Factories that print large plastic parts with one robot need a second one to hold the work: a six-axis industrial robot arm that tilts and turns a build plate under the nozzle and then swings the finished print out. Between print jobs the same arm handles other tools and parts.

The operator runs its cells in three shifts and pays for every repair. Running into a travel limit must not cost a casting or a drive, and routine service has to be done on site. The hall is dusty, and cells are hosed down. The arm's own cables must not hang where they could sweep the print. Two 4 mm compressed-air lines must be available at the elbow. A cabinet with six servo amplifiers stands beside the cell.

We plan 1,000 arms a year at a works cost of at most €15,000 each, without the cabinet. The maker has machining, sheet-metal, welding, moulding, paint and assembly shops, and regular suppliers of castings, forgings, heat treatment, electronics and drives.

| Need | Target or limit |
|---|---|
| Payload | 20 kg, centred up to 100 mm ahead of the tool face and 50 mm off its axis |
| Reach to the wrist centre | 1,725 mm |
| Swing about the base | at least 320° |
| Speed | first three axes at least 170°/s, wrist axes at least 320°/s |
| Repeatability | ±0.1 mm |
| Build surface | flat, at least 230 mm across |
| Tool interface | ISO 9409-1-63-4-M6 |
| Floor fixing | M16 anchors, within 480 × 480 mm |
| Mass, with floor fixing and build plate | at most 300 kg |
| Protection | IP65 |
| Supply | 200 V three-phase, 5.6 kVA |
| After a hit on a travel limit | working again within one shift |

The designer's answer:

## What 20 kg asks of six joints

I split the reach into a 150 mm shoulder offset, a 770 mm lower arm and 805 mm to the wrist centre. The tool face lies 100 mm further out.

The load's centre is then √(200² + 50²) = 206 mm from axis 5. That gives 40 N m, or about 42 N m with the head. For the stretched arm I estimate link masses of 31, 36, 16 and 3 kg:

- Axis 2: 9.81 × (20 × 1.775 + 3 × 1.62 + 16 × 1.39 + 36 × 0.90 + 31 × 0.35) ≈ 1,040 N m
- Axis 3: 9.81 × (20 × 1.005 + 3 × 0.85 + 16 × 0.62 + 36 × 0.13) ≈ 365 N m

| Axis | Needs, N m | Drive rated / peak | Motor × ratio, before losses | Reducer | Motor at top speed |
|---|---|---|---|---|---|
| 1 | acceleration only | 600 / 1,200 | 6.4 × 120 = 770 | 980 | 3,510 rpm |
| 2 | 1,040 | 1,220 / 2,000 | 9.8 × 160 = 1,570 | 1,225 | 4,670 rpm |
| 3 | 365 | 400 / 750 | 4.8 × 120 = 577 | 412 | 3,710 rpm |
| 4 | 42 | 58 / 150 | 1.27 × 70 = 89 | 76 | 4,670 rpm |
| 5 | 42 | 45 / 74 | 1.27 × 80 = 102 | 45 | 4,800 rpm |
| 6 | 10 | 29 / 56 | 1.27 × 50 = 64 | 33 | 5,080 rpm |

The motors are good for 5,500 rpm. The reducers' own angular-contact or crossed roller bearings carry the links; the head has a support bearing as well.

## Where the weight and the play go

| Choice | Taken | Rejected, and why |
|---|---|---|
| Wrist motors | in the elbow | At the wrist: 4.95 kg moved 0.61 m out costs 30 N m of the 35 N m that axis 3 has left |
| Holding up axis 2 | the drive alone | Spring balancer: not needed at 1,040 of 1,220 N m, and one more part to wear |
| Spur stage of axis 1 | before the reducer | After it: 0.16 mm of tooth play at 95 mm radius becomes 2.9 mm at full reach. Divided by the reducer's 36.75 it is 0.08 mm |
| Links beyond the turret | aluminium castings | Iron: about 2.7 times the mass at equal walls |
| Making the lower arm | sand casting | Milling from solid: a 998 × 252 × 182 mm block weighs about 124 kg, which the cost aim rules out |
| Base stop | sliding stop | Fixed block: leaves only 261° |

Base and turret are iron. Their weight loads neither axis 2 nor axis 3, and iron is cheap stiffness.

The lower arm is a closed box up to 168 mm below the elbow. At its waist it measures 142 × 88 mm with 11 mm walls. Taken as a square-cornered box, axis 2's peak gives 2,000,000 / 162,000 ≈ 12 MPa. A hit on the axis 2 stop loads the arm harder, with 63 kN × 0.149 m ≈ 9.4 kN m at its root. That case must still be worked out. The weaker place is the cable opening above, where I put a cross rib. I estimate 29 MPa there in a full swing of axis 1, still to be tested.

## Stopping the turret without breaking castings

A fixed 30 mm block with an 81 mm buffer on each side meets a 20 mm pin 106 mm from its middle. At 139 mm radius that costs 50° each way. So the turret's pin passes over the buffers and pushes a slider along a rod instead. The slider moves 3.3 mm either way before it meets a buffer, which stops the pin at ±171°.

At 190°/s, full reach and load, axis 1 would carry an estimated 1,200 J. That means about 218 kg m². I hold it to 175°/s, which 1,200 N m reaches in 0.6 s and which leaves 1,200 × (175 / 190)² ≈ 1,020 J.

All three main axes stop on thin mild-steel tubes that fold up and are replaced. Axis 1's should give 32 kN over 52 mm, or 1,660 J. A drive that still pushes at its peak adds 1,200 × 0.052 / 0.139 ≈ 450 J, so they meet 1,470 J. Tubes that fold only 38 mm would take 1,216 J and meet 1,350 J.

On axes 2 and 3 the arm's weight can push as well. From the masses above I estimate 160 and 36 kg m², rotors included:

- Axis 2 at 175°/s: 750 + (2,000 + 1,040) × 0.020 / 0.149 ≈ 1,150 J. Its tube should give 63 kN over 20 mm, or 1,260 J. At 205°/s it would meet 1,430 J.
- Axis 3 at 185°/s: 190 + (750 + 365) × 0.007 / 0.132 ≈ 250 J. Its tube should give 40 kN over 7 mm, or 280 J. At 210°/s it would meet 300 J.

## Three motions down one forearm

Three equal 400 W motors stand on one plate in the elbow. Axis 4 has a hollow strain-wave unit. Through it run a tube for axis 5, 24 mm across at this place, and, inside the tube's 14 mm bore, a 12 mm shaft for axis 6. Mitre gears in the fork turn both motions outward, and a toothed belt on each cheek takes them to the wrist centre.

Axis 6 loads its belt most: at its peak the small pulley carries 56 / 50 = 1.12 N m. At 15.9 mm radius that is a pull of 70 N on a 9 mm belt. An eccentric idler tensions each belt. The strain-wave units come last in each train, so they divide the play of gears and belts.

## Keeping cables off the print

Axes 1 and 3 have hollow reducers with a fixed pipe of 36 mm bore. Three harnesses rise through the base: two stop at motors 1 and 2, and the third goes on to the elbow with two air tubes. No wire crosses the wrist. Slack coils in the base and under the arm cover spread the twist.

## Making 1,000 a year

| Pieces | Material | Process, and what it asks |
|---|---|---|
| Base; turret | cast iron; ductile iron | sand cast on one core, milled; 3 mm stock on faces |
| Lower arm, elbow housing, gearcase, forearm, fork, head | aluminium A356 | sand cast on one core each, milled; bores cored undersize |
| Seven covers | aluminium A356 | gravity die cast; draft, 3.5 to 5 mm walls, rim faced |
| Floor plate, connector panel, hatch, lid, tray, retainer | mild steel S235 | laser cut; flat shapes |
| Shoulder plate, build plate | aluminium 6061-T6 | laser cut, edges broken |
| Six stop buffers | mild steel S235 | turned |
| Eight spur gears | 16MnCr5 | turned, hobbed, hardened, honed |
| Wrist shafts, stop pin and rod; slider | 42CrMo4 | turned and ground; sawn from square bar |
| Pipes, cartridges, eccentrics, tool flange | steel C45 | turned |
| Motor plate, plate adapter | aluminium 6061-T6 | turned, milled |
| Ten gaskets | NBR | die cut |
| Encoder board | FR4 | etched, placed |

Motors, reducers, mitre gears, belts, pulleys, bearings, seals and connectors are bought.

## Building it open, repairing it in place

The turret stands on an open frame and takes reducer 1, then the base from below. Shoulder drive, lower arm, elbow and the pre-built upper arm follow. Harnesses are clamped before motor 1, the tray and the covers close the rooms. Then the robot is lowered onto its anchored floor plate, and the build plate goes on last.

With a lid off and the rod drawn out sideways, slider and buffers of axis 1 lift out beside the turret. The encoder cell is changed from outside. Every grease chamber has a nipple and an outlet.

## Verdicts and weak spots

| Target | Verdict |
|---|---|
| Payload | not shown yet: axis 5 is tightest at 42 of 45 N m, then axis 3 at 365 of 400, both standing still and on estimated masses. The links must be weighed, and a work cycle with acceleration set against the rated torques |
| Reach | met: 150 + 770 + 805 = 1,725 mm |
| Swing | met: 340° |
| Speed | met: main axes 175, 175 and 185°/s, held back for their stops; slowest wrist axis 360°/s |
| Repeatability | to be tested |
| Build surface | width met: 262 mm; flatness not shown, as the plate has no tolerance for it yet. One must be agreed with the buyer |
| Tool interface | met; 6.5 mm of the recess stays free above the screw heads. The locating pin is pressed into the plate adapter and comes off with it. Standing in the flange, it would ask for a hole in every other tool |
| Floor fixing | met: 430 × 430 mm, eight M16 anchors; the plugs overhang the plate by 74 mm |
| Mass | met: 262 kg with the print |
| Own cables inside, air at the elbow | met |
| IP65 | to be tested |
| Supply | to be tested; motor ratings add up to 7.7 kW, so not all may work at full power together. The controller must hold their joint draw to 5.6 kVA, which can slow moves of several axes at once |
| Back at work in a shift | to be tested |
| No casting or drive lost in a hit | not shown; the buffers' forces must be followed through lugs, castings and reducers |
| Three shifts, service on site | grease, belts, encoder cell and buffers can be reached on site; the life of reducers, bearings and belts is still to be calculated |
| Works cost | not costed; one-core castings, equal wrist motors and flat plates serve it, but only a priced parts list can settle the €15,000 |

These trade-offs and open points remain:

- The buffers have only about a tenth of their energy in reserve, and their forces are estimates. Samples must be crushed before release. Axis 1's long tubes take their room from the slider's travel, which costs 20° of swing.
- A full-speed hit loads the axis 1 pin and rod to about yield, which leaves no reserve. Both need a larger section or a stronger steel before release, and are checked when a buffer is changed.
- The thick harness at axis 3 twists ±156.5° over 690 mm, or 227°/m. It needs a life test.
- The thinnest coil in the base may be pinched to a radius of about 4.5 mm. Moving cable usually asks for some 7.5 diameters, or 15 mm for the 2 mm encoder cables in it, so the coil needs a guide or more room. This is checked on the first robot.
- The anchors lie under the foot, so reaching them means lifting the robot.
- With the build plate on, the controller must limit axis 5 to about ±100° of its ±145°. Further round, the plate's rim meets the fork.
- Some short cast edges must be broken by hand.
- Motor 1 stands only 2.3 mm clear of its cast cover, so the fit is checked on the first casting.

The limits on power and on the speeds of the main axes are set in the cabinet.

design.py (build123d, millimetres) builds the pieces and their assembly, and ends with product, the parts list, where each made piece names the folder of its shop programs. Its other words: bodies: what moves as one, the first standing still; joins: how the copies of a body hold; joints: a tree, each at 0 in the pose drawn; loose: taken away before the rest moves; stops: copies that meet at the end of a range; couples: gears, screws, belts and cables; followers: pushed along until they touch; cables: drawn only; order: each copy with the way it comes from, and how far; show: about six seconds of the product at work; stands: false if it is held, hung or bolted down; mounted: what a wall, door or bench holds; pushed: stays until it is moved on; yearly: how many are made in a year; spec: the ratings, loads, sizes and flows of such a product; drives: what moves each axis; tools: tool points with their payload; harnesses: wires and cables with their ends, holds and runs, cut to length; tolerances: datums, sizes and fits that matter, by piece. Part 1 of 5:

FILE: design.py
"""Six-axis industrial robot arm, 20 kg payload, 1725 mm reach, holding a build plate."""

import math
from bisect import bisect
from collections import namedtuple
from functools import cache
from itertools import accumulate

from build123d import *


X, Y, Z = Vector(1, 0, 0), Vector(0, 1, 0), Vector(0, 0, 1)
UP = (Align.CENTER, Align.CENTER, Align.MIN)
DOWN = (Align.CENTER, Align.CENTER, Align.MAX)

# ---------------------------------------------------------------- kinds of feature
# A screwed joint: spots on the tapped face, the way to the heads, thread, clamped length, screw length, and the wall that a through thread pierces.
Bolts = namedtuple("Bolts", "spots way size grip length kind through", defaults=["ISO4762", 0])
# A machined round: middle of its floor, the way out, diameter, height, the hole that is there before, and whether it is a fit with a lead-in.
Seat = namedtuple("Seat", "at way d height cored fit", defaults=[0, False])
# A machined flat: its plane, its outline as circles (x, y, r) with tangents between, the stock on it, and the width that holds metal.
Flat = namedtuple("Flat", "frame circles height band")
# A grease way or a dowel hole: its mouth, the way out, diameter and depth.
Port = namedtuple("Port", "at way d depth")
# An O-ring in a face: the middle of that face, the way out, and the ring's inner diameter and cord.
Gland = namedtuple("Gland", "at way d cord", defaults=[2])
# A turned piece along z from 0: steps (diameter, z of the step's end) outside and inside, grooves (diameter, z, width), and cones that lead a seal on (z, least diameter).
Round = namedtuple("Round", "outside inside grooves leads", defaults=[(), (), ()])
# A fit on a turned piece: outside or inside, the number of the step, its band about the size as drawn, and its roughness; 0.8 and finer is ground.
Fit = namedtuple("Fit", "side step band ra", defaults=[0.8])
# A domed cover: outlines of rim and crown, height, and screws as (circle of the rim, angle), or a count to share the straight up to the next; and its wall.
Cover = namedtuple("Cover", "rim crown height screws wall", defaults=[4])
# A cable clip: its screw's foot, the way up, the way from screw to loop, the loop's bore, and the height of its post.
Clip = namedtuple("Clip", "at way toward d post")
# A straight cut with an end mill: the ends of its path on the floor, the way out, its width and its height.
Slot = namedtuple("Slot", "start end way d height")
# A shaft circlip to DIN 471: the groove's diameter, the height of the lugs, and the ring's width opposite the gap.
Circlip = namedtuple("Circlip", "groove lug width")
# A heavy-duty connector to EN 175301-801: its size, and the lengths of housing, flange, screw pattern and panel cut-out.
Socket = namedtuple("Socket", "size length flange screws cutout")
Motor = namedtuple("Motor", "side pilot pilot_h pcd bolt flange collar shaft reach length key plug")
Cycloid = namedtuple("Cycloid", "flange flange_h body pilot_h out carrier case_pcd case_bolt out_pcd out_bolt bore")
Wave = namedtuple("Wave", "flange flange_h body out output case_pcd out_pcd bolt count")
Stage = namedtuple("Stage", "module pinion wheel width")


def polar(r, angle):
    return r * math.cos(math.radians(angle)), r * math.sin(math.radians(angle))


def ring(z, pcd, count, start=0.0, skip=()):
    return [Vector(*polar(pcd / 2, start + k * 360 / count), z) for k in range(count) if k not in skip]


def corners(x0, x1, y0, y1, r):
    return [(x1 - r, y0 + r, r), (x1 - r, y1 - r, r), (x0 + r, y1 - r, r), (x0 + r, y0 + r, r)]


def grown(circles, by):
    return [(x, y, r + by) for x, y, r in circles]


def radial(r, angle, z):
    return Vector(*polar(r, angle), z)


def overall(shape):
    return shape.outside[-1][1]


def point(frame, *at):
    return (frame * Pos(*at)).position


def heading(frame, way):
    return point(frame, way) - frame.position


def placed(frame, feature):
    """Bolts, a seat, a gland, a port or a slot, carried into another frame."""
    where = {name: point(frame, getattr(feature, name)) for name in ("at", "start", "end") if name in feature._fields}
    return feature._replace(way=heading(frame, feature.way), **(where or {"spots": [point(frame, p) for p in feature.spots]}))


# ---------------------------------------------------------------- axes
SHOULDER_OUT, SHOULDER_UP, ARM_LENGTH, FOREARM_LENGTH, WRIST_LENGTH = 150, 465, 770, 805, 100
POSE = (8, 14, -103, -6, 64, 0)
RANGES = ((-170, 170), (-105, 155), (-163, 150), (-270, 270), (-145, 145), (-360, 360))
SPEEDS = (175, 175, 185, 400, 360, 610)  # the first three are held back for their stops
PAYLOAD = 20
ALONG_X = Plane.YZ.location  # lays a round piece along a link
SHOULDER = Pos(SHOULDER_OUT, 0, SHOULDER_UP) * Rot(90, 0, 0)  # axis 2 in the turret, z toward the lower arm

# ---------------------------------------------------------------- standard parts and shop sizes
PITCH = {3: 0.5, 4: 0.7, 5: 0.8, 6: 1, 8: 1.25, 10: 1.5, 12: 1.75, 16: 2}
CLEARANCE = {3: 3.4, 4: 4.5, 5: 5.5, 6: 6.6, 8: 9, 10: 11, 12: 13.5, 16: 18}
CAP_HEAD = {3: (5.5, 2.5), 4: (7, 3), 5: (8.5, 4), 6: (10, 5), 8: (13, 6), 10: (16, 8), 12: (18, 10), 16: (24, 14)}  # ISO 4762: head, key
KEYWAY = {3: (1.8, 1.4), 5: (3, 2.3), 6: (3.5, 2.8)}  # DIN 6885: depth in shaft and hub
BEARINGS = {"6000": (10, 26, 8), "6001": (12, 28, 8), "6003": (17, 35, 10), "6205": (25, 52, 15), "6805": (25, 37, 7), "6810": (50, 65, 7), "6813": (65, 85, 10)}  # all with two rubber seals
WASHERS = {5: (5.3, 10, 1), 8: (8.4, 16, 1.6), 12: (13, 24, 2.5), 16: (17, 30, 3)}  # ISO 7089
O_RING_GROOVE = {1.5: (1.2, 2), 2: (1.6, 3)}  # by cord: depth and width, for 20 % squeeze
STOCK, COVER_STOCK, BORE_STOCK = 3, 2, 8  # on cast faces, on cover rims, and on the diameter of cored bores
DRAFT, BLEND, LEAD_IN, SLIP, DRILL_POINT, HSS_POINT, COUNTERBORE = 2, 5, 0.5, 0.04, 140, 118, 11
TIGHT, JOURNAL, DRIVEN = 0.01, 0.005, 0.02  # interference of a bearing's outer ring (M6, M7), of its inner ring (k5), and of a pin
EDGE_BREAK = 0.4  # on the outlines of the plates and on the machined rims of the cast links; those of the links are not drawn
SEAL_LEAD = 20  # degrees, of the cone that opens a DIN 3760 seal's lip
COVER_WALL, RIM_WIDTH, COVER_GRIP = 4, 16, 7
GASKET, GASKET_GAP = 1, 0.8  # free and squeezed
PRINT = 30  # length of core prints
OVERRUN = {1: 1, 2: 1, 3: 0.5}  # degrees from the controller's limit to the hard stop
# The hard stops are thin tubes of mild steel that fold up, and are changed after a hit. Each takes its axis's energy at full speed, reach and load, and the push of its drive
BUFFER_1 = Round([(24, 78), (28, 81)], [(21, 78), (20, 81)])  # 32 kN over 52 mm
BUFFER_2 = Round([(21, 34), (27, 38)], [(CLEARANCE[8], 5), (16.5, 38)])  # 63 kN over 20 mm
BUFFER_3 = Round([(17.5, 17), (21, 20)], [(CLEARANCE[6], 3), (13.5, 20)])  # 40 kN over 7 mm
STOP_PIN_D, STOP_PIN_L = 20, 60
STOP_PIN = Round([(STOP_PIN_D + 0.035, STOP_PIN_L)])  # r6, for an H7 hole
STOP_PIN_END = Bolts([Z * STOP_PIN_L], Z, 6, 0, 12)  # takes a puller
NOTCH_W, NOTCH_L = 6, 8  # a 6 mm gauge drops into the notches on both rims of a joint at its zero
CIRCLIP_20, CIRCLIP_25 = Circlip(19, 4, 2.6), Circlip(23.9, 4.4, 3)
CIRCLIP_T, CIRCLIP_SLOT = 1.2, 1.3  # thickness of the ring, and width of its groove
CIRCLIP_HOLE, CIRCLIP_LUG_W, CIRCLIP_GAP = 2, 4, 3.6  # plier holes, width of a lug, and the gap between the lugs

# ---------------------------------------------------------------- drives
MOTOR_1 = Motor(130, 110, 5, 145, 8, 12, 8, 22, 45, 175, (6, 25), "Mega-Fit 2x3")
MOTOR_2 = MOTOR_1._replace(length=185)
MOTOR_3 = Motor(100, 95, 3, 115, 8, 12, 6, 16, 40, 140, (5, 16), "Mini-Fit 2x3")
WRIST_MOTOR = Motor(60, 50, 3, 70, 5, 6, 4, 14, 27, 120, (5, 16), "Micro-Fit 2x3")
MOTOR_CAP, ENCODER_PLUG = 28, "JST PHD 2x5"
PLUGS = {"Mega-Fit 2x3": (18.4, 13, 11), "Mini-Fit 2x3": (13.8, 9.6, 9), "Micro-Fit 2x3": (9.9, 6.9, 6), ENCODER_PLUG: (11.8, 5, 4.5)}
REDUCER_1 = Cycloid(254, 22, 204, 10, 62, 170, 230, 10, 136, 12, 50)
REDUCER_2 = Cycloid(221, 22, 182, 14, 64, 156, 202, 10, 124, 12, 0)
REDUCER_3 = Cycloid(176, 18, 140, 9, 51, 120, 160, 6, 96, 8, 50)
WAVE_4 = Wave(147, 11, 115, 25, 97, 132, 72, 5, 12)
WAVE_4_DEPTH, WAVE_4_INPUT, WAVE_4_BORE = 32, 39, 36
WRIST_WAVE = Wave(93, 8, 72, 24, 62, 83, 30, 5, 8)
STAGE_1, STAGE_3, WRIST_STAGE = Stage(2, 29, 95, 16), Stage(1.5, 24, 78, 11), Stage(1, 40, 56, 10)
BACKLASH = 0.08
RATIOS = (36.75, 160, 37, 50, 80, 50)
PIPE_D, PIPE_BORE, PIPE_FLANGE, PIPE_FLANGE_H, PIPE_PCD, PIPE_TIP = 45, 36, 72, 5, 60, 41.5
SEAL_D, SEAL_H = 62, 8  # DIN 3760 lip seal on the cable pipes


def centres(stage):
    return stage.module * (stage.pinion + stage.wheel) / 2


def roof(stage):
    """Depth of a hollow joint's gear chamber under the reducer's seat."""
    return stage.width + 23


def motor_place(stage):
    """A hollow joint's motor flange, seen from its reducer."""
    return Pos(centres(stage), 0, -roof(stage) - 27)


def motor_bolts(motor):
    return Bolts(ring(0, motor.pcd, 4, 45), -Z, motor.bolt, motor.flange, 25 if motor.bolt == 8 else 16)


def fit_class(seat):
    return "M7" if seat.d % 1 else "H7"


def sunk(gland):
    return O_RING_GROOVE[gland.cord][0]


def recess(gland, cored=0):
    """An O-ring's seat round a spigot, closed by the spigot's flange."""
    return Seat(gland.at - gland.way * sunk(gland), gland.way, gland.d + 2 * O_RING_GROOVE[gland.cord][1], sunk(gland), cored)


def plug_groove(d, z):
    """The groove for a 1.5 mm cord on a turned piece that stands in a bore."""
    depth, width = O_RING_GROOVE[1.5]
    return d - 2 * depth, z, width


def motor_gland(motor):
    return Gland(Z * motor.pilot_h, -Z, motor.pilot - 5)


def motor_seat(motor, cored=0):
    """The pilot's end presses an O-ring onto the seat's floor."""
    depth = motor.pilot_h + sunk(motor_gland(motor))
    return Seat(Z * depth, -Z, motor.pilot, depth, cored, True)


def carrier_gland(unit):
    return Gland(Z * unit.out, -Z, 65 if unit is REDUCER_3 else 85)


def carrier_recess(unit, cored=0):
    """Its wall centres the O-ring under the carrier."""
    gland = carrier_gland(unit)
    return recess(gland, cored)._replace(d=gland.d + 2 * gland.cord)


def pipe_gland(unit, wall):
    return Gland(Z * (unit.out + wall), Z, PIPE_D)


def case_bolts(unit):
    """Sixteen places; a hollow unit leaves two free for the pinion."""
    return Bolts(ring(0, unit.case_pcd, 16, 11.25, (0, 15) if unit.bore else ()), Z, unit.case_bolt, unit.flange_h, 40 if unit.case_bolt == 10 else 30)


def carrier_bolts(unit, wall):
    return Bolts(ring(unit.out, unit.out_pcd, 12, 15), Z, unit.out_bolt, wall, 35 if unit.out_bolt == 12 else 30)


def pipe_bolts(unit, wall):
    return Bolts(ring(unit.out + wall, PIPE_PCD, 3), Z, 4, PIPE_FLANGE_H, 12)


def pipe(unit, stage, wall):
    length = PIPE_FLANGE_H + wall + unit.out - motor_place(stage).position.Z - 5
    return Round([(PIPE_FLANGE, PIPE_FLANGE_H), (PIPE_D - SLIP, length)], [(PIPE_BORE, length)], leads=[(length, PIPE_TIP)])


def hollow_joint_seats(unit, stage, motor):
    """Reducer pilot, gear chamber, bearing, relief, seal and pipe way; then, from the other side, motor pilot and pinion pocket."""
    _, bearing, wide = BEARINGS["6813"]
    top, chamber, cored = -roof(stage), stage.module * (stage.wheel + 2) + 5, PIPE_D - 3
    pad = motor_place(stage)
    return [Seat(Z * (-unit.pilot_h - 1), Z, unit.body, unit.pilot_h + 1, chamber - BORE_STOCK, True),
            Seat(Z * top, Z, chamber, -top - unit.pilot_h - 1, cored),
            Seat(Z * (top - wide), Z, bearing, wide, cored, True),  # H7: the tooth force stands still on the outer ring, which slides in
            Seat(Z * (top - wide - 2), Z, bearing - 6, 2, cored),
            Seat(Z * (top - wide - 2 - SEAL_H), Z, SEAL_D, SEAL_H, cored, True),
            Seat(Z * (pad.position.Z - STOCK - 1), Z, PIPE_D + 5, STOCK + 8, cored),
            placed(pad, motor_seat(motor)),
            Seat(Vector(centres(stage), 0, -unit.pilot_h + 1), -Z, stage.module * (stage.pinion + 2) + 5, 1 - pad.position.Z - unit.pilot_h - motor_seat(motor).height)]


def pinion_blank(stage, motor, length):
    return Round([(motor.shaft + 10 * stage.module, length - stage.width - 2), (stage.module * (stage.pinion + 2), length)], [(motor.shaft, length)])


def tangent_angle(a, b):
    """The way that an outline looks on the straight from one circle to the next."""
    return math.degrees(math.atan2(b[1] - a[1], b[0] - a[0]) - math.acos((a[2] - b[2]) / math.dist(a[:2], b[:2])))


def cover_screws(cover):
    """Each screw's spot, and the angle at which its pocket opens."""
    def spot(k, angle):
        x, y, r = cover.rim[k]
        return Vector(x, y) + radial(r - RIM_WIDTH / 2, angle, 0)

    screws = []
    for n, screw in enumerate(cover.screws):
        if isinstance(screw, int):
            ends = cover.screws[n - 1][0], cover.screws[(n + 1) % len(cover.screws)][0]
            angle = tangent_angle(*[cover.rim[k] for k in ends])
            a, b = [spot(k, angle) for k in ends]
            screws += [(a + (b - a) * ((k + 1) / (screw + 1)), angle) for k in range(screw)]
        else:
            screws.append((spot(*screw), screw[1]))
    return screws


def cover_bolts(cover, through=0):
    """In the frame of the face that the cover sits on."""
    return Bolts([spot for spot, _ in cover_screws(cover)], Z, 5, COVER_GRIP, 16, "ISO4762", through)


def zero_notch(rim, angle, z, way):
    """In a joint's rim, whose face lies at z and looks that way."""
    return Slot(*[radial(r, angle, z) - way * NOTCH_L for r in (rim + 9, rim)], way, NOTCH_W, NOTCH_L)


def clip_bolts(clip, through=0):
    """The thread under a clip or its post."""
    return Bolts([clip.at], clip.way, 5, CLIP_TAB, 8, "ISO4762", through)


PINION_1 = pinion_blank(STAGE_1, MOTOR_1, MOTOR_1.reach + 2 - MOTOR_1.collar)
PINION_3 = pinion_blank(STAGE_3, MOTOR_3, MOTOR_3.reach + 2 - MOTOR_3.collar)
CLIP_TAB, CLIP_BAND, CLIP_WIDTH, POST, THICK_CLIP, THIN_CLIP = 2, 2, 12, 40, 15, 9

# ---------------------------------------------------------------- floor plate and base
PLATE, PLATE_H = 430, 20
FOOT, FOOT_H, FOOT_CORNER, FOOT_PITCH, FOOT_SPOT_FACE = 350, 27, 35, 290, 36
BASE_R, BASE_TOP_R, BASE_H, BASE_WALL = 166, 158, 184, 13
BASE_FLOOR = 16  # under the carrier
REDUCER_1_AT = Pos(0, 0, BASE_H + 2) * Rot(180, 0, 0)
CARRIER_1_Z = BASE_H + 2 - REDUCER_1.out
SKIRT_H, SKIRT_STEP = 100, 4  # the ledge round the base
BOSS_ANGLE, BOSS, BOSS_H = 24, corners(152, 176, -14, 14, 6), 116  # cast pad beside the front
BOX_X, BOX_HALF, BOX_H, BOX_WALL = -183, 123, 181, 14  # connector box
PAD_Y, PAD_HALF, PAD_H = -168, 50, 180  # inspection pad
TRAY_D, TRAY_H, TRAY_Z = 330, 5, 9
PANEL_AT = Plane((BOX_X, 0, 76), x_dir=-Y, z_dir=-X).location
PANEL, PANEL_H = corners(-99, 99, -60, 60, 20), 5
HATCH_AT = Plane((0, PAD_Y, 152), x_dir=X, z_dir=-Y).location
HATCH, HATCH_H = corners(-46, 46, -24, 24, 8), 5
FOOT_BOLTS = Bolts(ring(0, FOOT_PITCH * math.sqrt(2), 4, 45), Z, 16, 23, 45, "ISO4762", PLATE_H)
ANCHORS = [point(Rot(0, 0, angle), 152, y, PLATE_H) for angle in range(0, 360, 90) for y in (-50, 50)]  # countersunk holes for the site's M16 floor anchors
FOOT_DOWELS = [Port(Vector(side * 84, side * 162, 0), -Z, 10, FOOT_H + 1) for side in (1, -1)]
LIFTING_THREADS = Bolts([Vector(x, y, FOOT_H - 2) for x in (-114, 114) for y in (-157, 157)], Z, 10, 0, 17, "DIN580", FOOT_H - 2)  # for four M10 transport eyes of 230 kg each
DATUM_HALF, DATUM_H, DATUM_SIDES = 42, 20, [Rot(0, 0, angle) for angle in (0, -90)]  # two machined pads on the foot's edge
DATUM_SLOTS = [placed(side, Slot(*[Vector(FOOT / 2 + 11, y, DATUM_H + 1) for y in (-DATUM_HALF - 14, DATUM_HALF + 14)], -Z, 20, DATUM_H + 1)) for side in DATUM_SIDES]
# Axis 1 turns almost a full circle, so the turret's stop pin pushes a slider along a rod in the top of the connector box until that meets a buffer
# The rod takes the slider's tilt and carries the buffers, whose flanges are tacked to the end walls with silicone. With the lid off and the rod drawn out, slider and buffers lift out beside the turret.
STOP_1_R, PIN_WAY_FLOOR, STOP_1_FLOOR = 139, 167, 137
STOP_1_AT = Plane((-144, 0, 153), x_dir=Z, z_dir=Y).location  # the rod's middle
SLIDER_BAR, SLIDER_ENDS, ROD_D = 30, (-15.5, 27), 20
SLIDER_TRAVEL = round((SLIDER_BAR + STOP_PIN_D) / 2 - polar(STOP_1_R, 180 - RANGES[0][1] - OVERRUN[1])[1], 1)
POCKET_HALF = SLIDER_TRAVEL + SLIDER_BAR / 2 + overall(BUFFER_1)
STOP_POCKET = Flat(Pos(0, 0, STOP_1_FLOOR), corners(BOX_X + 8, -119, -POCKET_HALF, POCKET_HALF, 10.5), BOX_H - STOP_1_FLOOR, 28)
STOP_ROD = Round([(ROD_D - 0.1, 2 * BOX_HALF - 2)])
ROD_HOLES = [placed(STOP_1_AT, Port(way * BOX_HALF, way, ROD_D, BOX_HALF - POCKET_HALF + 7)) for way in (Z, -Z)]
ROD_SET_SCREW = Bolts([point(STOP_1_AT, STOP_ROD.outside[0][0] / 2 + 16, 0, BOX_HALF - 9)], Z, 6, 0, 16, "ISO4026")
ROD_THREAD = ROD_SET_SCREW._replace(spots=[Vector(STOP_1_AT.position.X, BOX_HALF - 9, BOX_H)], through=19)
LID_CORNERS, LID_H = corners(BOX_X, -119, 1 - BOX_HALF, BOX_HALF - 1, 8), 2
LID = [LID_CORNERS[0], (0, 0, -BASE_TOP_R - 2), *LID_CORNERS[1:]]
LID_BOLTS = Bolts([Vector(x, y, BOX_H) for x, y, _ in LID_CORNERS], Z, 4, LID_H, 10, "ISO7380")
CEILING = CARRIER_1_Z - BASE_FLOOR  # of the wiring bay
TRAY_BOLTS = Bolts(ring(TRAY_Z + GASKET_GAP, 318, 8, 22.5), -Z, 4, TRAY_H + GASKET_GAP, 12, "ISO7380")
PANEL_BOLTS = Bolts([Vector(x, y) for x in (-82, 0, 82) for y in (-53, 53)], Z, 5, PANEL_H + GASKET_GAP, 12)
HATCH_BOLTS = Bolts([Vector(x, 0) for x in (-35, 35)], Z, 5, HATCH_H, 12)
BASE_SEATS = [Seat(Z * (TRAY_Z + GASKET_GAP), -Z, TRAY_D + 2, TRAY_Z + GASKET_GAP, 2 * (BASE_R - BASE_WALL) - 2),
              Seat(Z * CEILING, -Z, 284, STOCK, PIPE_D - BORE_STOCK),
              Seat(Z * BASE_H, Z, 2 * BASE_TOP_R + 22, STOCK, 2 * (BASE_TOP_R - BASE_WALL) - 2),
              Seat(Z * PIN_WAY_FLOOR, Z, 2 * STOP_1_R + STOP_PIN_D + 4, BASE_H - PIN_WAY_FLOOR, 2 * (BASE_TOP_R - BASE_WALL) - 4),
              Seat(Z * CARRIER_1_Z, Z, REDUCER_1.carrier, 4, PIPE_D - BORE_STOCK, True),
              Seat(Z * CEILING, Z, PIPE_D, BASE_FLOOR - sunk(carrier_gland(REDUCER_1)), PIPE_D - BORE_STOCK, True),
              *[placed(REDUCER_1_AT, s) for s in (carrier_recess(REDUCER_1, PIPE_D - BORE_STOCK), recess(pipe_gland(REDUCER_1, BASE_FLOOR), PIPE_D))],
              *[Seat(p, Z, 26, FOOT_H - p.Z) for p in LIFTING_THREADS.spots]]
SIGHT_HOLE = placed(HATCH_AT, Port(Z * 0, Z, 25, 30))
WEEP_HOLE = Port(radial(BASE_TOP_R + 2, -50, CARRIER_1_Z + 8.5), radial(1, -50, 0), 8, 25)  # drains the reducer's cup
OPEN_HOLES, MOUTH_CHAMFER = [*ROD_HOLES, WEEP_HOLE], 1  # a finger can reach these, so they are countersunk
BASE_DRAIN = Port(radial(BASE_TOP_R + 2, 60, CEILING + 7.5), radial(1, 60, 0), 12, 123)  # old grease leaves under the reducer
BASE_DRAIN_MOUTH = Port(radial(37, 60, CARRIER_1_Z), Z, 6, 7)
BASE_SLOTS = [*DATUM_SLOTS, zero_notch(BASE_TOP_R, 45, BASE_H, Z)]
BASE_FLATS = [Flat(Rot(180, 0, 0), grown(corners(-FOOT / 2 - 12, FOOT / 2, -FOOT / 2, FOOT / 2, FOOT_CORNER), 8), STOCK + 1, 110),
              Flat(Pos(0, 0, BOX_H), corners(BOX_X - 20, -96, -BOX_HALF - 20, BOX_HALF + 20, 30), BASE_H + STOCK - BOX_H, 53),
              Flat(PANEL_AT, corners(-140, 140, -100, 130, 30), STOCK + 5, 90),
              Flat(HATCH_AT, corners(-66, 66, -28, 46, 12), STOCK + 1, 37)]
SOCKETS = {"Power": Socket("16B", 93.5, 113, 103, 86), "Signal": Socket("10B", 73, 93, 83, 65)}
SOCKET_Y, SOCKET_W, SOCKET_H, HOOD_H, CUTOUT_W, SOCKET_INSERT, GLAND_L = 28, 43, 28, 54, 35, 18, 18
SOCKETS_AT = {name: Pos(side * SOCKET_Y, 0, PANEL_H + GASKET_GAP) for name, side in zip(SOCKETS, (-1, 1))}
SOCKET_BOLTS = {name: Bolts([Vector(x, side * socket.screws / 2) for x in (-16, 16) for side in (-1, 1)], Z, 4, 5, 10, "ISO4762", PANEL_H) for name, socket in SOCKETS.items()}
AIR_INLETS, UNION_D, UNION_IN, UNION_FLATS = [(-69, -14), (-69, 14)], 12, 16, 17
HOLDER_AT, HOLDER_D, HOLDER_IN, HOLDER_OUT, HOLDER_FLANGE = Pos(67, -14, PANEL_H + GASKET_GAP), 20, 42, 12, 26  # the backup cell is changed from outside
BATTERY_D, BATTERY_L = 14.5, 50.5  # size AA
BOARD, BOARD_H, BOARD_POST = (56, 90), 1.6, 12
BOARD_AT = Rot(0, 0, 70) * Pos(-108, 0, CEILING - BOARD_POST) * Rot(180, 0, 0)
BOARD_BOLTS = Bolts([Vector(x, y) for x in (-23, 23) for y in (-40, 40)], Z, 3, BOARD_H, 6)
ENCODER_PLUGS = {1: (17, -22), 2: (17, 22), 3: (17, 0), 4: (5, -22), 5: (5, 0), 6: (5, 22)}  # J1 to J6, by axis
SIGNAL_PLUG, BATTERY_PLUG = (-8, -20), (-20, -27)
ENCODER_PAIRS = (("+5V", "GND"), ("VBAT", "GND"), ("SD{}+", "SD{}-"))
ENCODER_NETS = [*[net for pair in ENCODER_PAIRS for net in pair], *["FG"] * len(ENCODER_PAIRS)]  # FG: a pair's screen, earthed through the board's posts
SIGNAL_NETS = ["+5V", "GND", "+5V", "GND", *[net.format(axis) for axis in ENCODER_PLUGS for net in ENCODER_PAIRS[2]], "CELL_SENSE", "GND", "FG", "FG"]
# Clips and earth screws hang from the ceiling, where a driver reaches them until the tray goes on
BASE_CLIPS = [Clip(point(Rot(0, 0, angle), 88, d / 2 + 9, CEILING), -Z, radial(1, angle - 90, 0), d, POST) for angle, d in ((190, THICK_CLIP), (160, THIN_CLIP), (132, THIN_CLIP))]
BASE_EARTHS = [Bolts([radial(124, angle, CEILING)], -Z, 5, 1, 8) for angle in (122, 106)]

# ---------------------------------------------------------------- turret
DECK_Z, DECK_EDGE, DECK_TOP, DECK_WALL = BASE_H + 2, 236, 298, 8
MOTOR_1_ANGLE = 130
REDUCER_1_CASE_AT = Rot(0, 0, MOTOR_1_ANGLE) * REDUCER_1_AT
MOTOR_1_AT = Plane(point(REDUCER_1_CASE_AT, motor_place(STAGE_1).position), x_dir=-Y, z_dir=-Z).location
WELL_AT = Pos(MOTOR_1_AT.position.X, MOTOR_1_AT.position.Y, 300)  # rim of the well that motor 1 stands in
WELL, WELL_FLANGE = corners(-70, 70, -86, 70, 28), corners(-78, 78, -94, 78, 8)
HOOD_1_H, HOOD_1_EDGE = 136, 14
VENT_AT, VENT_IN = Pos(-46, 11, HOOD_1_H), 10  # a membrane vent lets the sealed motor and cable rooms breathe
WELL_BOLTS = Bolts([Vector(x, y) for x, y, _ in WELL_FLANGE], Z, 5, COVER_GRIP, 12)
DRUM_R, DRUM_END_R, DRUM_FACE, DRUM_END, DRUM_BORE, MOTOR_2_FACE = 125, 118, 6, -100, 200, -32
NECK = [(215, 4, 148, -1, 108, 2.3, -1), (270, 6, 172, -1, 112, 2.7, -1), (330, 16, 222, -1, 102, 3.2, -1), (400, 25, 258, -1, 92, 3.6, -1), (465, 31, 269, -1, 86, 4, -1)]
NECK_ROOM = [(262, 17, 140, 12, 98, 2.7, 12), (330, 27, 208, 12, 92, 3.2, 12), (400, 36, 244, 12, 82, 3.6, 12), (440, 60, 240, 12, 78, 3.6, 12)]
DUCT, DUCT_FACE = corners(-218, -74, -270, -177, 16), 141  # cable duct to the shoulder cover, seen from axis 2
DUCT_WINDOW, DUCT_SEAT = corners(-160, -102, -231, -199, 12), DUCT_FACE - GASKET_GAP  # the gasket lies in a recess, and the shoulder plate on metal
DUCT_GASKET = grown(DUCT_WINDOW, 7)
# Behind axis 2, deck and duct fall away, so that the lower arm clears them with its buffer folded right up
RELIEF_ANGLE, RELIEF = 18, [(33, 92), (48, 116), (66, 129), (150, 132.5)]  # places along axis 2, and distances from it
ROOM_SIDE, ROOM_CORNER = 120, (-25, -30)  # the cable room stops short of the duct's face and of that slope
REDUCER_2_AT = Pos(0, 0, DRUM_FACE)
MOTOR_2_AT = Pos(0, 0, MOTOR_2_FACE) * Rot(0, 0, -90)
# The lower arm's lug meets a buffer that a cast abutment backs. A stop's x points at the lug's middle, and its buffer lies to one side.
STOP_R, LUG_HALF, LUG_ANGLE, ABUTMENT, ABUTMENT_TOP, BUFFER_2_Z = 149, 20, 20, 36, 32, 19.5
STOPS_2 = [(Rot(0, 0, 90 + LUG_ANGLE - end + side * OVERRUN[2]), side) for end, side in zip(RANGES[1], (1, -1))]
ABUTMENT_Y = LUG_HALF + overall(BUFFER_2)
STOP_BOLTS = [placed(at, Bolts([Vector(STOP_R, side * ABUTMENT_Y, BUFFER_2_Z)], Y * -side, 8, BUFFER_2.inside[0][1], 20, "ISO7380")) for at, side in STOPS_2]
ABUTMENT_SLOTS = [placed(SHOULDER * at, Slot(*[Vector(STOP_R + x, side * (ABUTMENT_Y - 10), DRUM_FACE) for x in (-22, 20)], Z, 20, ABUTMENT_TOP - DRUM_FACE + 1)) for at, side in STOPS_2]
STOP_1_SEAT = Seat(Vector(STOP_1_R, 0, PIN_WAY_FLOOR + 2 + STOP_PIN_L), -Z, STOP_PIN_D, PIN_WAY_FLOOR + 2 + STOP_PIN_L - DECK_Z, 0, True)
TURRET_LIFTING_THREAD = placed(SHOULDER, Bolts([Vector(0, DRUM_R - 3, -20)], Y, 12, 0, 20.5, "DIN580"))  # for an M12 transport eye of 340 kg
LIFTING_FLAT = placed(SHOULDER, Slot(*[Vector(x, DRUM_R + 7, -38) for x in (-34, 34)], Z, 20, 48))
MOTOR_COVER = Cover([(0, 0, 117)], [(0, 0, 72)], 126, [(0, 30 + 60 * k) for k in range(6)])
MOTOR_COVER_AT = Pos(0, 0, DRUM_END) * Rot(180, 0, 0)
SHOULDER_PLATE_H, CABLE_EYE, CABLE_EDGE = 10, 184, 5  # the harness bends over edges rounded to CABLE_EDGE
SHOULDER_COVER = Cover([(0, 0, 124), (-100, 14, 140), (-190, -226, 48), (-104, -226, 48)], [(-6, 0, 78), (-98, 6, 92), (-170, -150, 30), (-104, -150, 30)], 48,
                       [(0, -26), (0, 32), 1, (1, 114), (1, 160), 2, (2, 230), (3, 282), 2], 5)
SHOULDER_COVER_AT = Pos(0, 0, DUCT_FACE + SHOULDER_PLATE_H)
SHOULDER_PLATE_BOLTS = Bolts([Vector(x, y, DUCT_FACE) for x, y in ((-178, -212), (-206, -228), (-168, -252), (-126, -252), (-86, -228), (-86, -194))], Z, 6, SHOULDER_PLATE_H, 20)
SHOULDER_EARTH = Bolts([Vector(-165, -70, DUCT_FACE + SHOULDER_PLATE_H)], Z, 5, 1, 8, "ISO4762", SHOULDER_PLATE_H)
EYE_THREAD = 13  # DIN 580 M6; these eyes guide a user's hose, and the robot is lifted by the threads in its foot and turret
SHOULDER_EYE = Bolts([Vector(-94, 160, 13)], Y, 6, 0, EYE_THREAD)
SHOULDER_EYE_SEAT = Seat(SHOULDER_EYE.spots[0], Y, 40, STOCK)
TURRET_CLIPS = [Clip(Vector(-118, -128, DUCT_FACE + SHOULDER_PLATE_H), Z, Vector(*polar(1, 160)), THICK_CLIP, BOARD_POST),
                Clip(Vector(-62, 21, MOTOR_1_AT.position.Z), Z, -Y, THIN_CLIP, BOARD_POST),
                Clip(Vector(0, -76, MOTOR_2_FACE), -Z, -Y, THIN_CLIP, BOARD_POST)]
CLAMP_HOLES = Bolts(ring(DECK_Z, 2 * BASE_TOP_R + 26, 2, -6), Z, 8, 14, 0)  # in two lugs that hold the deck on the mill and are cut off last
CLAMP_LUG, CLAMP_LUG_HALF = 23, 28
TURRET_SEATS = [Seat(Z * DECK_Z, -Z, 2 * BASE_TOP_R + 56, STOCK + 3, 180), STOP_1_SEAT,
                *[placed(REDUCER_1_CASE_AT, s) for s in hollow_joint_seats(REDUCER_1, STAGE_1, MOTOR_1)],
                *[placed(SHOULDER, s) for s in (
                    Seat(Z * DRUM_FACE, Z, 2 * DRUM_R + 4, STOCK, REDUCER_2.body - BORE_STOCK),
                    Seat(Z * (DRUM_FACE - REDUCER_2.pilot_h - 1), Z, REDUCER_2.body, REDUCER_2.pilot_h + 1, 56, True),
                    Seat(Z * DRUM_END, -Z, 2 * DRUM_END_R + 4, STOCK, DRUM_BORE - 2),
                    Seat(Z * MOTOR_2_FACE, -Z, DRUM_BORE - 8, STOCK, 56),
                    placed(MOTOR_2_AT, motor_seat(MOTOR_2, 56)))]]
TURRET_FLATS = [Flat(WELL_AT, corners(-92, 85, -108, 90, 10), STOCK + 6, 48),
                Flat(Pos(MOTOR_1_AT.position), grown(WELL, -1), STOCK + 1, 69),
                Flat(SHOULDER * Pos(0, 0, DUCT_SEAT), grown(DUCT_GASKET, 0.2), GASKET_GAP, 20),
                Flat(SHOULDER * Pos(0, 0, DUCT_FACE), grown(DUCT, 17), STOCK + 1, 67)]
TURRET_SLOTS = [*ABUTMENT_SLOTS, LIFTING_FLAT, zero_notch(BASE_TOP_R, 45, DECK_Z, -Z), placed(SHOULDER, zero_notch(DRUM_R - 2, 0, DRUM_FACE, Z))]
TURRET_PORT = Port(radial(BASE_TOP_R, MOTOR_1_ANGLE + 67.5, 216), radial(1, MOTOR_1_ANGLE + 67.5, 0), 6, 60)
SHOULDER_PORT = Port(Vector(0, 78, MOTOR_2_FACE), -Z, 6, 24)

# ---------------------------------------------------------------- lower arm: x along it, y to the rear, z outward
ARM_PARTING, ARM_WALL = 122, 11
ARM = [(x, *rest, ARM_PARTING) for x, *rest in [(0, -119, 119, 35, 134, 4), (100, -106, 122, 35, 134, 4), (200, -78, 110, 38, 134, 3.6), (300, -58, 98, 50, 142, 3.4),
                                               (430, -52, 90, 84, 172, 3.4), (550, -66, 94, 106, 184, 3.4), (660, -84, 98, 115, 184, 3.4), (770, -95, 95, 116, 184, 3.4)]]
ROOT_RIM, ROOT_FACE, ROOT_CUP, ROOT_WALL, ROOT_MOUTH = 8, 138, 228, 18, 196
ROOT_FLOOR = DRUM_FACE + REDUCER_2.out + ROOT_WALL
ARM_FACE, ARM_RIM, TOP_WALL = 112, 190, 15
REDUCER_3_AT = Pos(0, 0, ARM_FACE + 3 - REDUCER_3.out) * Rot(0, 0, -90)
TOP_FLOOR = ARM_FACE + 3 + TOP_WALL
ARM_TOP = Pos(ARM_LENGTH, 0, 0)
ARM_COVER = Cover([(0, 0, 100), (-205, 12, 66)], [(0, 0, 66), (-170, 10, 38)], 34, [(0, -85), (0, -30), (0, 30), (0, 85), 1, (1, 110), (1, 180), (1, 250), 1])
ARM_OPENING = [(0, 0, 86), (-100, 6, 68)]  # below it the arm is a closed box, for the forearm's swing twists it
ARM_COVER_AT = Pos(ARM_LENGTH, 0, ARM_RIM)
ROOT_SEAL_D, ROOT_SEAL_H, ROOT_SEAL_FREE = 204, 5, 10.5  # a V-ring VL-200 on a spigot; the shoulder plate presses it to 8 +-1.5 wide
ROOT_SPIGOT = Seat(Z * (ROOT_FACE - ROOT_SEAL_H), Z, 2 * DRUM_R + 4, ROOT_SEAL_H, ROOT_SEAL_D)
ARM_RIB, ARM_RIB_TOP = corners(682, 696, -95, 95, 4), 156  # across the opening
ARM_PADS = [(corners(168, 222, -8, 88, 6), 137.5), (corners(440, 458, -24, 48, 5), 177)]  # raised on the outer face, for a label and for a user's hose clamp
LABEL_HOLLOW = corners(172, 218, -4, 84, 8)  # cored behind the label pad, for an even wall
ARM_PAD_PORTS = [Port(Vector(449, y, ARM_PADS[1][1]), Z, 6, 10) for y in (-14, 38)]
# The axis 3 stop: a rib of the elbow carries a buffer on each flank, and these meet a lug on the arm's inner face. A stop's x runs along the rib
STOP_3_R, STOP_3_Z, RIB_HALF, LUG_3_END, LUG_3_FOOT, LUG_3_L = 132, 98, 16, 88, 110, 28
STOPS_3 = [(ARM_TOP * Rot(0, 0, end + side * OVERRUN[3]), side) for end, side in zip(RANGES[2], (-1, 1))]
LUG_3_Y = RIB_HALF + overall(BUFFER_3)
LUG_3 = [(*tuple(point(at, STOP_3_R + end * side * (LUG_3_L / 2 - 4), side * (LUG_3_Y - STOCK + 4)))[:2], 4) for at, side in STOPS_3 for end in (-1, 1)]
LUG_3_SLOTS = [placed(at, Slot(*[Vector(STOP_3_R + x, side * (LUG_3_Y - 10), LUG_3_FOOT) for x in (-18, 18)], -Z, 20, LUG_3_FOOT - LUG_3_END + 1)) for at, side in STOPS_3]
ARM_EARTH = Bolts([Vector(655, 44, TOP_FLOOR + 8)], Z, 5, 1, 8)
ARM_CLIPS = [Clip(Vector(80, -16, ROOT_FLOOR), Z, Y, THICK_CLIP, 0), Clip(Vector(640, -10, TOP_FLOOR), Z, Y, THICK_CLIP, POST)]
ARM_SEATS = [Seat(Z * ROOT_RIM, -Z, 2 * (STOP_R + LUG_HALF) + 8, STOCK, ROOT_CUP - 2),
             Seat(Z * (ROOT_FLOOR - ROOT_WALL), -Z, REDUCER_2.carrier, 4, 0, True),
             Seat(Vector(ARM_LENGTH, 0, ARM_FACE), -Z, 208, STOCK, PIPE_D - BORE_STOCK),
             Seat(Vector(ARM_LENGTH, 0, ARM_FACE + 3), -Z, REDUCER_3.carrier, 3, PIPE_D - BORE_STOCK, True),
             Seat(Vector(ARM_LENGTH, 0, TOP_FLOOR), -Z, PIPE_D, TOP_WALL - sunk(carrier_gland(REDUCER_3)), PIPE_D - BORE_STOCK, True),
             placed(REDUCER_2_AT, carrier_recess(REDUCER_2)),
             *[placed(ARM_TOP * REDUCER_3_AT, s) for s in (carrier_recess(REDUCER_3, PIPE_D - BORE_STOCK), recess(pipe_gland(REDUCER_3, TOP_WALL), PIPE_D - BORE_STOCK))],
             Seat(Z * ROOT_FACE, Z, 2 * DRUM_R + 4, STOCK, ROOT_MOUTH - 2),
             Seat(Z * ROOT_FLOOR, Z, ROOT_MOUTH - 6, STOCK),
             Seat(Vector(ARM_LENGTH, 0, TOP_FLOOR), Z, 120, STOCK, PIPE_D - BORE_STOCK),
             *[Seat(at, Z, 30, STOCK) for at in (ARM_CLIPS[1].at, *ARM_EARTH.spots)]]
ARM_FLATS = [Flat(ARM_COVER_AT, grown(ARM_COVER.rim, 12), STOCK + 1, 35)]
# Old grease leaves on the far side of reducers 2 and 3; a drain hose is screwed into the root through the shoulder plate's eye
ARM_PORTS = [Port(Z * ROOT_FLOOR, Z, 6, ROOT_WALL + 1), Port(Vector(ARM_LENGTH, 102, ARM_PARTING + 0.5), Y, 8, 74)]
ARM_DRAIN_MOUTH = Port(Vector(ARM_LENGTH, 29, ARM_FACE + 3), -Z, 5, 7)
ARM_SLOTS = [*LUG_3_SLOTS, zero_notch(DRUM_R - 2, -90, ROOT_RIM, -Z), placed(ARM_TOP, zero_notch(99, -120, ARM_FACE, -Z))]

# ---------------------------------------------------------------- elbow: x along the forearm, y up, z toward the lower arm
ELBOW_FRONT, ELBOW_R, ELBOW_WALL, ELBOW_FACE, ELBOW_RIM, ELBOW_MOUTH = 260, 101, 8, 110, -104, 180
SNOUT = [(-106, -100, 100, -98, 98, 2.5, 0), (20, -100, 100, -98, 98, 2.5, 0), (140, -103, 103, -100, 100, 2.2, 0), (ELBOW_FRONT + 10, -ELBOW_R, ELBOW_R, -ELBOW_R, ELBOW_R, 2, 0)]
ELBOW_COVER = Cover([(0, 8, 78), (118, 14, 56), (0, 76, 90)], [(2, 22, 46), (96, 30, 30), (0, 76, 60)], 46, [(0, 205), (0, 265), (1, 300), (1, 25), (2, 75), (2, 150)])
ELBOW_COVER_AT = Pos(0, 0, ELBOW_RIM) * Rot(180, 0, 0)
BELLY, BELLY_H = [(0, 8, 40), (80, 20, 36), (0, 62, 52)], 66  # crown of the bulge round motor 3
MOTOR_3_AT = REDUCER_3_AT * motor_place(STAGE_3) * Rot(0, 0, 180)
ELBOW_PAD = MOTOR_3_AT.position.Z
MOTOR_PLATE_D, MOTOR_PLATE_H = 166, 12
GEARCASE_AT = Pos(ELBOW_FRONT, 0, 0) * ALONG_X
ELBOW_CLIP = Clip(Vector(36, 32, ELBOW_PAD), -Z, Vector(*polar(1, -70)), THICK_CLIP, POST)
AIR_OUTLETS = [(100, 20), (86, 44)]
ELBOW_SEATS = [Seat(Z * ELBOW_FACE, Z, 2 * ELBOW_R + 6, STOCK, ELBOW_MOUTH - BORE_STOCK),
               Seat(REDUCER_3_AT.position, Z, ELBOW_MOUTH, ELBOW_FACE - REDUCER_3_AT.position.Z, 114),
               *[placed(REDUCER_3_AT, s) for s in hollow_joint_seats(REDUCER_3, STAGE_3, MOTOR_3)],
               Seat(X * ELBOW_FRONT, X, 2 * ELBOW_R + 8, STOCK + 4, MOTOR_PLATE_D - BORE_STOCK),
               Seat(X * (ELBOW_FRONT - 30), X, MOTOR_PLATE_D, 30, MOTOR_PLATE_D - BORE_STOCK, True)]
RIB_END, RIB_TOP, RIB_FLOOR, RIB_WALL = 150, ELBOW_FACE - 2, LUG_3_END - 2, 12  # the stop's rib, the flats beside it that the arm's lug passes over, and the metal under them
STOP_3_BOLTS = [Bolts([Vector(STOP_3_R, side * RIB_HALF, STOP_3_Z)], Y * side, 6, BUFFER_3.inside[0][1], 12, "ISO7380") for _, side in STOPS_3]
ELBOW_FLATS = [Flat(ELBOW_COVER_AT, grown(ELBOW_COVER.rim, 12), STOCK + 1, 35),
               Flat(Pos(0, 0, ELBOW_PAD) * Rot(180, 0, 0), [(2, 6, 59), (36, -21, 21), (0, 76, 70)], STOCK + 1, 70),
               *[Flat(Pos(0, 0, RIB_FLOOR), corners(ELBOW_R + 1, RIB_END + 4, *sorted((side * RIB_HALF, side * 76)), 10.5), ELBOW_FACE - RIB_FLOOR, 26) for _, side in STOPS_3]]
ELBOW_NOTCH = zero_notch(ELBOW_R - 1, -120, ELBOW_FACE, Z)
ELBOW_PORT = Port(radial(48, 125, ELBOW_PAD), -Z, 6, 28)

# ---------------------------------------------------------------- wrist gearcase: z along the forearm from the elbow's front face
GEARCASE_L, GEARCASE_END_R, GEAR_ROOM_D, GEAR_ROOM_L, WAVE_4_SEAT = 113, 92, 142, 72, 93
WHEEL_Z = {4: 44, 5: 28, 6: 10}  # rear faces of the three spur wheels
MOTOR_ANGLES = {4: 0, 5: 120, 6: 240}
WRIST_MOTORS_AT = {axis: Rot(0, 0, angle) * Pos(centres(WRIST_STAGE), 0, -MOTOR_PLATE_H / 2) for axis, angle in MOTOR_ANGLES.items()}
WRIST_PINIONS = {axis: pinion_blank(WRIST_STAGE, WRIST_MOTOR, z + WRIST_STAGE.width + 1 + MOTOR_PLATE_H / 2 - WRIST_MOTOR.collar) for axis, z in WHEEL_Z.items()}
SET_SCREW = Bolts([Vector(0, WRIST_MOTOR.shaft / 2 + 5, 5)], Y, 4, 0, 5, "ISO4026", 6)
GEARCASE_BOLTS = Bolts(ring(0, 188, 8, 22.5), Z, 6, 18, 30)
MOTOR_PLATE_BOLTS = Bolts(ring(MOTOR_PLATE_H / 2, 154, 6, 30), -Z, 5, MOTOR_PLATE_H, 20)
WAVE_4_BOLTS = Bolts(ring(0, WAVE_4.case_pcd, WAVE_4.count, 15), Z, WAVE_4.bolt, WAVE_4.flange_h, 20)
WHEEL_4_BOLTS = Bolts(ring(WRIST_STAGE.width, 44, 6), -Z, 3, WRIST_STAGE.width, 16)
WHEEL_D = WRIST_STAGE.module * (WRIST_STAGE.wheel + 2)
WHEELS = {4: Round([(WHEEL_D, 10), (WAVE_4_BORE - SLIP, 14)], [(28, 14)]), 5: Round([(WHEEL_D, 10), (30, 14)], [(20, 14)]), 6: Round([(WHEEL_D, 10), (15, 12)], [(10, 12)])}
WAVE_4_GLAND = Gland(Z * WAVE_4_SEAT, Z, WAVE_4.body)
GEARCASE_SEATS = [Seat(Z * 0, -Z, 2 * ELBOW_R + 6, STOCK, GEAR_ROOM_D - 2),
                  Seat(Z * MOTOR_PLATE_H / 2, -Z, MOTOR_PLATE_D, MOTOR_PLATE_H / 2, GEAR_ROOM_D - 2, True),
                  Seat(Z * GEARCASE_L, Z, 2 * GEARCASE_END_R + 6, STOCK, WAVE_4.flange - 7),
                  Seat(Z * WAVE_4_SEAT, Z, WAVE_4.flange + 3, GEARCASE_L - WAVE_4_SEAT, WAVE_4.body - BORE_STOCK),
                  recess(WAVE_4_GLAND, WAVE_4.body - BORE_STOCK),
                  Seat(Z * (GEAR_ROOM_L - 1), Z, WAVE_4.body, WAVE_4_SEAT - sunk(WAVE_4_GLAND) - GEAR_ROOM_L + 1, WAVE_4.body - BORE_STOCK, True)]
GEARCASE_PORTS = [Port(way * 99 + Z * 38, way, 6, 30) for way in (-Y, -X)]
GEARCASE_NOTCH = zero_notch(GEARCASE_END_R - 2, -90, GEARCASE_L, Z)
MOTOR_PLATE = Round([(MOTOR_PLATE_D - SLIP, MOTOR_PLATE_H)], (), [plug_groove(MOTOR_PLATE_D, 2)])
PLATE_MIDDLE, PINION_WAY = Pos(0, 0, MOTOR_PLATE_H / 2), 44
SPRING_FLOOR = 3  # the rear bearing of the axis 6 shaft slides in its seat, on a wave spring
MOTOR_PLATE_SEATS = [Seat(Z * SPRING_FLOOR, Z, BEARINGS["6000"][1], MOTOR_PLATE_H - SPRING_FLOOR, 0, True),
                     *[placed(PLATE_MIDDLE * at, s) for at in WRIST_MOTORS_AT.values() for s in (Seat(Z * 4, Z, PINION_WAY, MOTOR_PLATE_H - 4), motor_seat(WRIST_MOTOR))]]

# ---------------------------------------------------------------- forearm and wrist fork; the fork's origin is the wrist centre
FORK_REAR, FORK_PILOT, FORK_PILOT_H, THROAT, CHEEK_IN, CHEEK_SEAT, CHEEK_OUT = -240, 90, 4, -120, 49, 57, 67
FOREARM_SEAT = ELBOW_FRONT + WAVE_4_SEAT + WAVE_4.out
FOREARM_REAR, FOREARM_FRONT, FOREARM_FLOOR, FOREARM_WALL = FOREARM_SEAT - 3, FOREARM_LENGTH + FORK_REAR, 15, 8
FOREARM = [(FOREARM_REAR - 8, -90, 90, -90, 90, 2, 0), (470, -82, 82, -90, 90, 2.2, 0), (FOREARM_FRONT + 8, -72, 72, -90, 90, 2.5, 0)]
FORK = [(FORK_REAR - 14, -73, 73, -90, 90, 2.5, 0), (THROAT, -66, 66, -90, 90, 3, 0), (-10, -60, 60, -90, 90, 3.5, 0), (60, -60, 60, -90, 90, 3.5, 0)]
FORK_NOSE = (60, "z")
FOREARM_BOLTS = placed(ALONG_X, Bolts(ring(FOREARM_SEAT, WAVE_4.out_pcd, WAVE_4.count), Z, WAVE_4.bolt, FOREARM_FLOOR, 25))

FORK_BOLTS = Bolts([Vector(FORK_REAR, up * y, side * z) for y, z in ((54, 10), (50, 26)) for up in (1, -1) for side in (1, -1)], X, 6, 68, 80)
FOREARM_SEATS = [Seat(X * FOREARM_REAR, -X, 188, STOCK + 2, 24), Seat(X * FOREARM_SEAT, -X, WAVE_4.output, 3, 24, True),
                 Seat(X * (FOREARM_SEAT + FOREARM_FLOOR + STOCK), -X, BEARINGS["6805"][1], FOREARM_FLOOR + STOCK, 24, True),
                 Seat(X * FOREARM_FRONT, X, 188, STOCK + 2, FORK_PILOT - BORE_STOCK), Seat(X * (FOREARM_FRONT - 24), X, FORK_PILOT, 24, FORK_PILOT - BORE_STOCK, True)]
FOREARM_GLANDS = [Gland(X * FOREARM_SEAT, -X, carrier_gland(REDUCER_1).d), Gland(X * FOREARM_FRONT, X, FORK_PILOT + 5, 1.5)]
FOREARM_SPOT_FACE = 16
FOREARM_NOTCH = placed(ALONG_X, zero_notch(GEARCASE_END_R - 2, -90, FOREARM_REAR, -Z))
FOREARM_PORTS = [Port(Vector(508, 77.5, 20), Y, 6, 10), Port(Vector(548, 70.5, -38), Y, 6, 10)]  # plugged threads for a user's hose clamp
MITRE_MODULE, MITRE_TEETH, MITRE_FACE, MITRE_FRONT, MITRE_BACK = 1.5, 30, 9, 17, 32  # faces from the apex
SHIM = 0.5  # behind each mitre gear; picked from 0.1 to 1 at assembly, for 0.05 to 0.1 of backlash
CROSS_X = {5: -180, 6: -170}  # cross shafts, for belts of 485 and 465
BELT_TEETH, BELT_PITCH, BELT_W, BELT_BACK, BELT_LAND, BIG_PULLEY, SMALL_PULLEY = {5: 97, 6: 93}, 5, 9, 1.2, 0.57, 28, 20
STUB_D, HUB_L, WRIST_KEY = 10, MITRE_BACK - MITRE_FRONT, (3, 10)
PULLEY_Z = CHEEK_SEAT + WRIST_WAVE.flange_h + 1
BELT_Z = PULLEY_Z + 8.5
CARTRIDGE_D, CARTRIDGE_L, HEAD_NEAR = 52, PULLEY_Z - MITRE_BACK, 46.5
CROSS_SEAL, CROSS_SEAL_Z, HEAD_SEAL = (16, 24, 7), 12, (CARTRIDGE_D, 68, 7)  # DIN 3760
CROSS_SPRING, SHAFT_SPRING = (22, 27.5, 2, 3.2), (20, 25.5, 3, 5)  # wave springs: bore, diameter, fitted and free height
# The gear's bearing is pressed home and takes its thrust; the pulley's bearing slides, on a wave spring. The head's bearing slides on the nose.
CARTRIDGE = Round([(BEARINGS["6810"][0] - SLIP / 2, 8), (CARTRIDGE_D - SLIP / 2, CHEEK_SEAT - MITRE_BACK), (72, CARTRIDGE_L - 1), (36, CARTRIDGE_L)],
                  [(28 - TIGHT, 8), (22, CROSS_SEAL_Z), (CROSS_SEAL[1], CARTRIDGE_L - 8 - CROSS_SPRING[2]), (28 + TIGHT, CARTRIDGE_L)], [plug_groove(CARTRIDGE_D, CHEEK_SEAT - MITRE_BACK - 4.5)])
CARTRIDGE_BOLTS = Bolts(ring(CHEEK_SEAT, 61, 4, 45), Z, 4, WRIST_WAVE.flange_h, 16)
# The journals end short of the inner rings, so that each end screw clamps hub and ring against the collar.
COLLAR_ENDS = HUB_L + 7.5, HUB_L - 8.5 + CARTRIDGE_L
CROSS_SHAFT = Round([(STUB_D - 0.01, HUB_L), (12 + JOURNAL, COLLAR_ENDS[0]), (CROSS_SEAL[0], COLLAR_ENDS[1]), (12 + JOURNAL, HUB_L - 1 + CARTRIDGE_L), (STUB_D - 0.01, 2 * HUB_L - 1 + CARTRIDGE_L)],
                    leads=[(z, CROSS_SEAL[0] - 2) for z in COLLAR_ENDS])
CROSS_SHAFT_ENDS = [Bolts([Z * z], way, 4, 1.5, 10, "ISO7380") for z, way in ((0, -Z), (overall(CROSS_SHAFT), Z))]
CROSS_SHAFT_KEYS = (HUB_L / 2 - 0.5, 1.5 * HUB_L - 0.5 + CARTRIDGE_L)
FAR = Rot(180, 0, 0)  # the cheek away from the lower arm
CARTRIDGES_AT = [Pos(CROSS_X[5], 0, 0) * FAR, Pos(CROSS_X[6], 0, 0), Pos(0, 0, 0)]
FORK_Z = FOREARM_LENGTH - ELBOW_FRONT  # the wrist centre, seen from the gearcase
TUBE_START, TUBE_GEAR = WHEEL_Z[5] - 4, FORK_Z + CROSS_X[5] - MITRE_BACK
TUBE_SEAT = TUBE_GEAR - TUBE_START
# The front bearing locates the tube. The rear one is held on the tube between a shoulder and a circlip, and slides in the forearm.
TUBE_BEARING = WAVE_4_SEAT + WAVE_4.out + 4
TUBE_JOURNAL = TUBE_BEARING - TUBE_START
TUBE_BORE = 14  # of the bought tube, left unmachined; the axis 6 shaft runs clear inside it
DRIVE_TUBE = Round([(19.99, 18), (24, TUBE_JOURNAL - 4), (25 + JOURNAL, TUBE_JOURNAL + BEARINGS["6805"][2]), (28, TUBE_SEAT - 15), (25 + JOURNAL, TUBE_SEAT), (19.99, TUBE_SEAT + HUB_L + 4)],
                   [(TUBE_BORE, TUBE_SEAT + HUB_L + 4)],
                   [(clip.groove, z, CIRCLIP_SLOT) for clip, z in ((CIRCLIP_20, 4 - CIRCLIP_SLOT), (CIRCLIP_25, TUBE_JOURNAL - CIRCLIP_SLOT), (CIRCLIP_20, TUBE_SEAT + HUB_L + SHIM))])
DRIVE_TUBE_KEYS = (11, TUBE_SEAT + HUB_L / 2)
SHAFT_START = SPRING_FLOOR + SHAFT_SPRING[2] - MOTOR_PLATE_H / 2
SHAFT_SEAT = FORK_Z + CROSS_X[6] + MITRE_FRONT - SHAFT_START
# The front bearing is pressed onto the loose shaft and slides into the fork. Wheel and rear bearing are pushed on, and the wave spring holds all against the seat's floor.
DRIVE_SHAFT = Round([(STUB_D - 0.01, WHEEL_Z[6] + WRIST_STAGE.width - SHAFT_START), (12, SHAFT_SEAT), (STUB_D + JOURNAL, SHAFT_SEAT + HUB_L + 8)])
DRIVE_SHAFT_KEYS = (14, SHAFT_SEAT + HUB_L / 2)
RETAINER_X, RETAINER_D, RETAINER_BORE, RETAINER_H = CROSS_X[5] - MITRE_BACK - BEARINGS["6205"][2], 77, 46, 3
RETAINER_BOLTS = Bolts(ring(0, 64, 4, 45), -Z, 4, RETAINER_H, 10)
WAVE_5_AT = Pos(0, 0, -CHEEK_SEAT)
WAVE_5_BOLTS = Bolts(ring(-CHEEK_SEAT, WRIST_WAVE.case_pcd, WRIST_WAVE.count, 22.5), -Z, 4, WRIST_WAVE.flange_h, 16, "ISO4762", CHEEK_SEAT - CHEEK_IN)
WAVE_5_GLAND = Gland(Z * -CHEEK_SEAT, -Z, WRIST_WAVE.body, 1.5)
IDLER_AT, IDLER_THROW = (-66, 17.5), 4  # the eccentric gives 1.7 mm of belt and takes 2.1
IDLER_BUSH = Round([(20, 2.5), (BEARINGS["6003"][0] + TIGHT, 13)])
IDLER_SPANNER_HOLE = Port(Vector(-IDLER_THROW, 0, IDLER_BUSH.outside[-1][1]), Z, 3, 5)
WRIST_COVER_WALL, WRIST_RIM = 3.5, [(4, 0, 52.5), (FORK_REAR + 6.5, 50, 6), (FORK_REAR + 6.5, -50, 6)]
WRIST_COVER_SCREWS = [(Vector(x, side * y, CHEEK_OUT), side * angle) for x, y, angle in ((-222, 46, 90), (-135, 46, 90), (-45, 46, 90), (35, 39, 48)) for side in (1, -1)]
WRIST_COVER_BOLTS = Bolts([spot for spot, _ in WRIST_COVER_SCREWS], Z, 4, 5, 12)
FORK_EYE = Bolts([Vector(-175, 67, 0)], Y, 6, 0, EYE_THREAD)
FORK_PORTS = [Port(Vector(-175, -69, 0), -Y, 6, 34), Port(Vector(-198, 69.5, 0), Y, 6, 34)]  # grease in and out
GAUGE_PORT = Port(Vector(44, 0, CHEEK_OUT), Z, 6, 20)  # a 5 mm pin drops through it into the head at the zero of axis 5
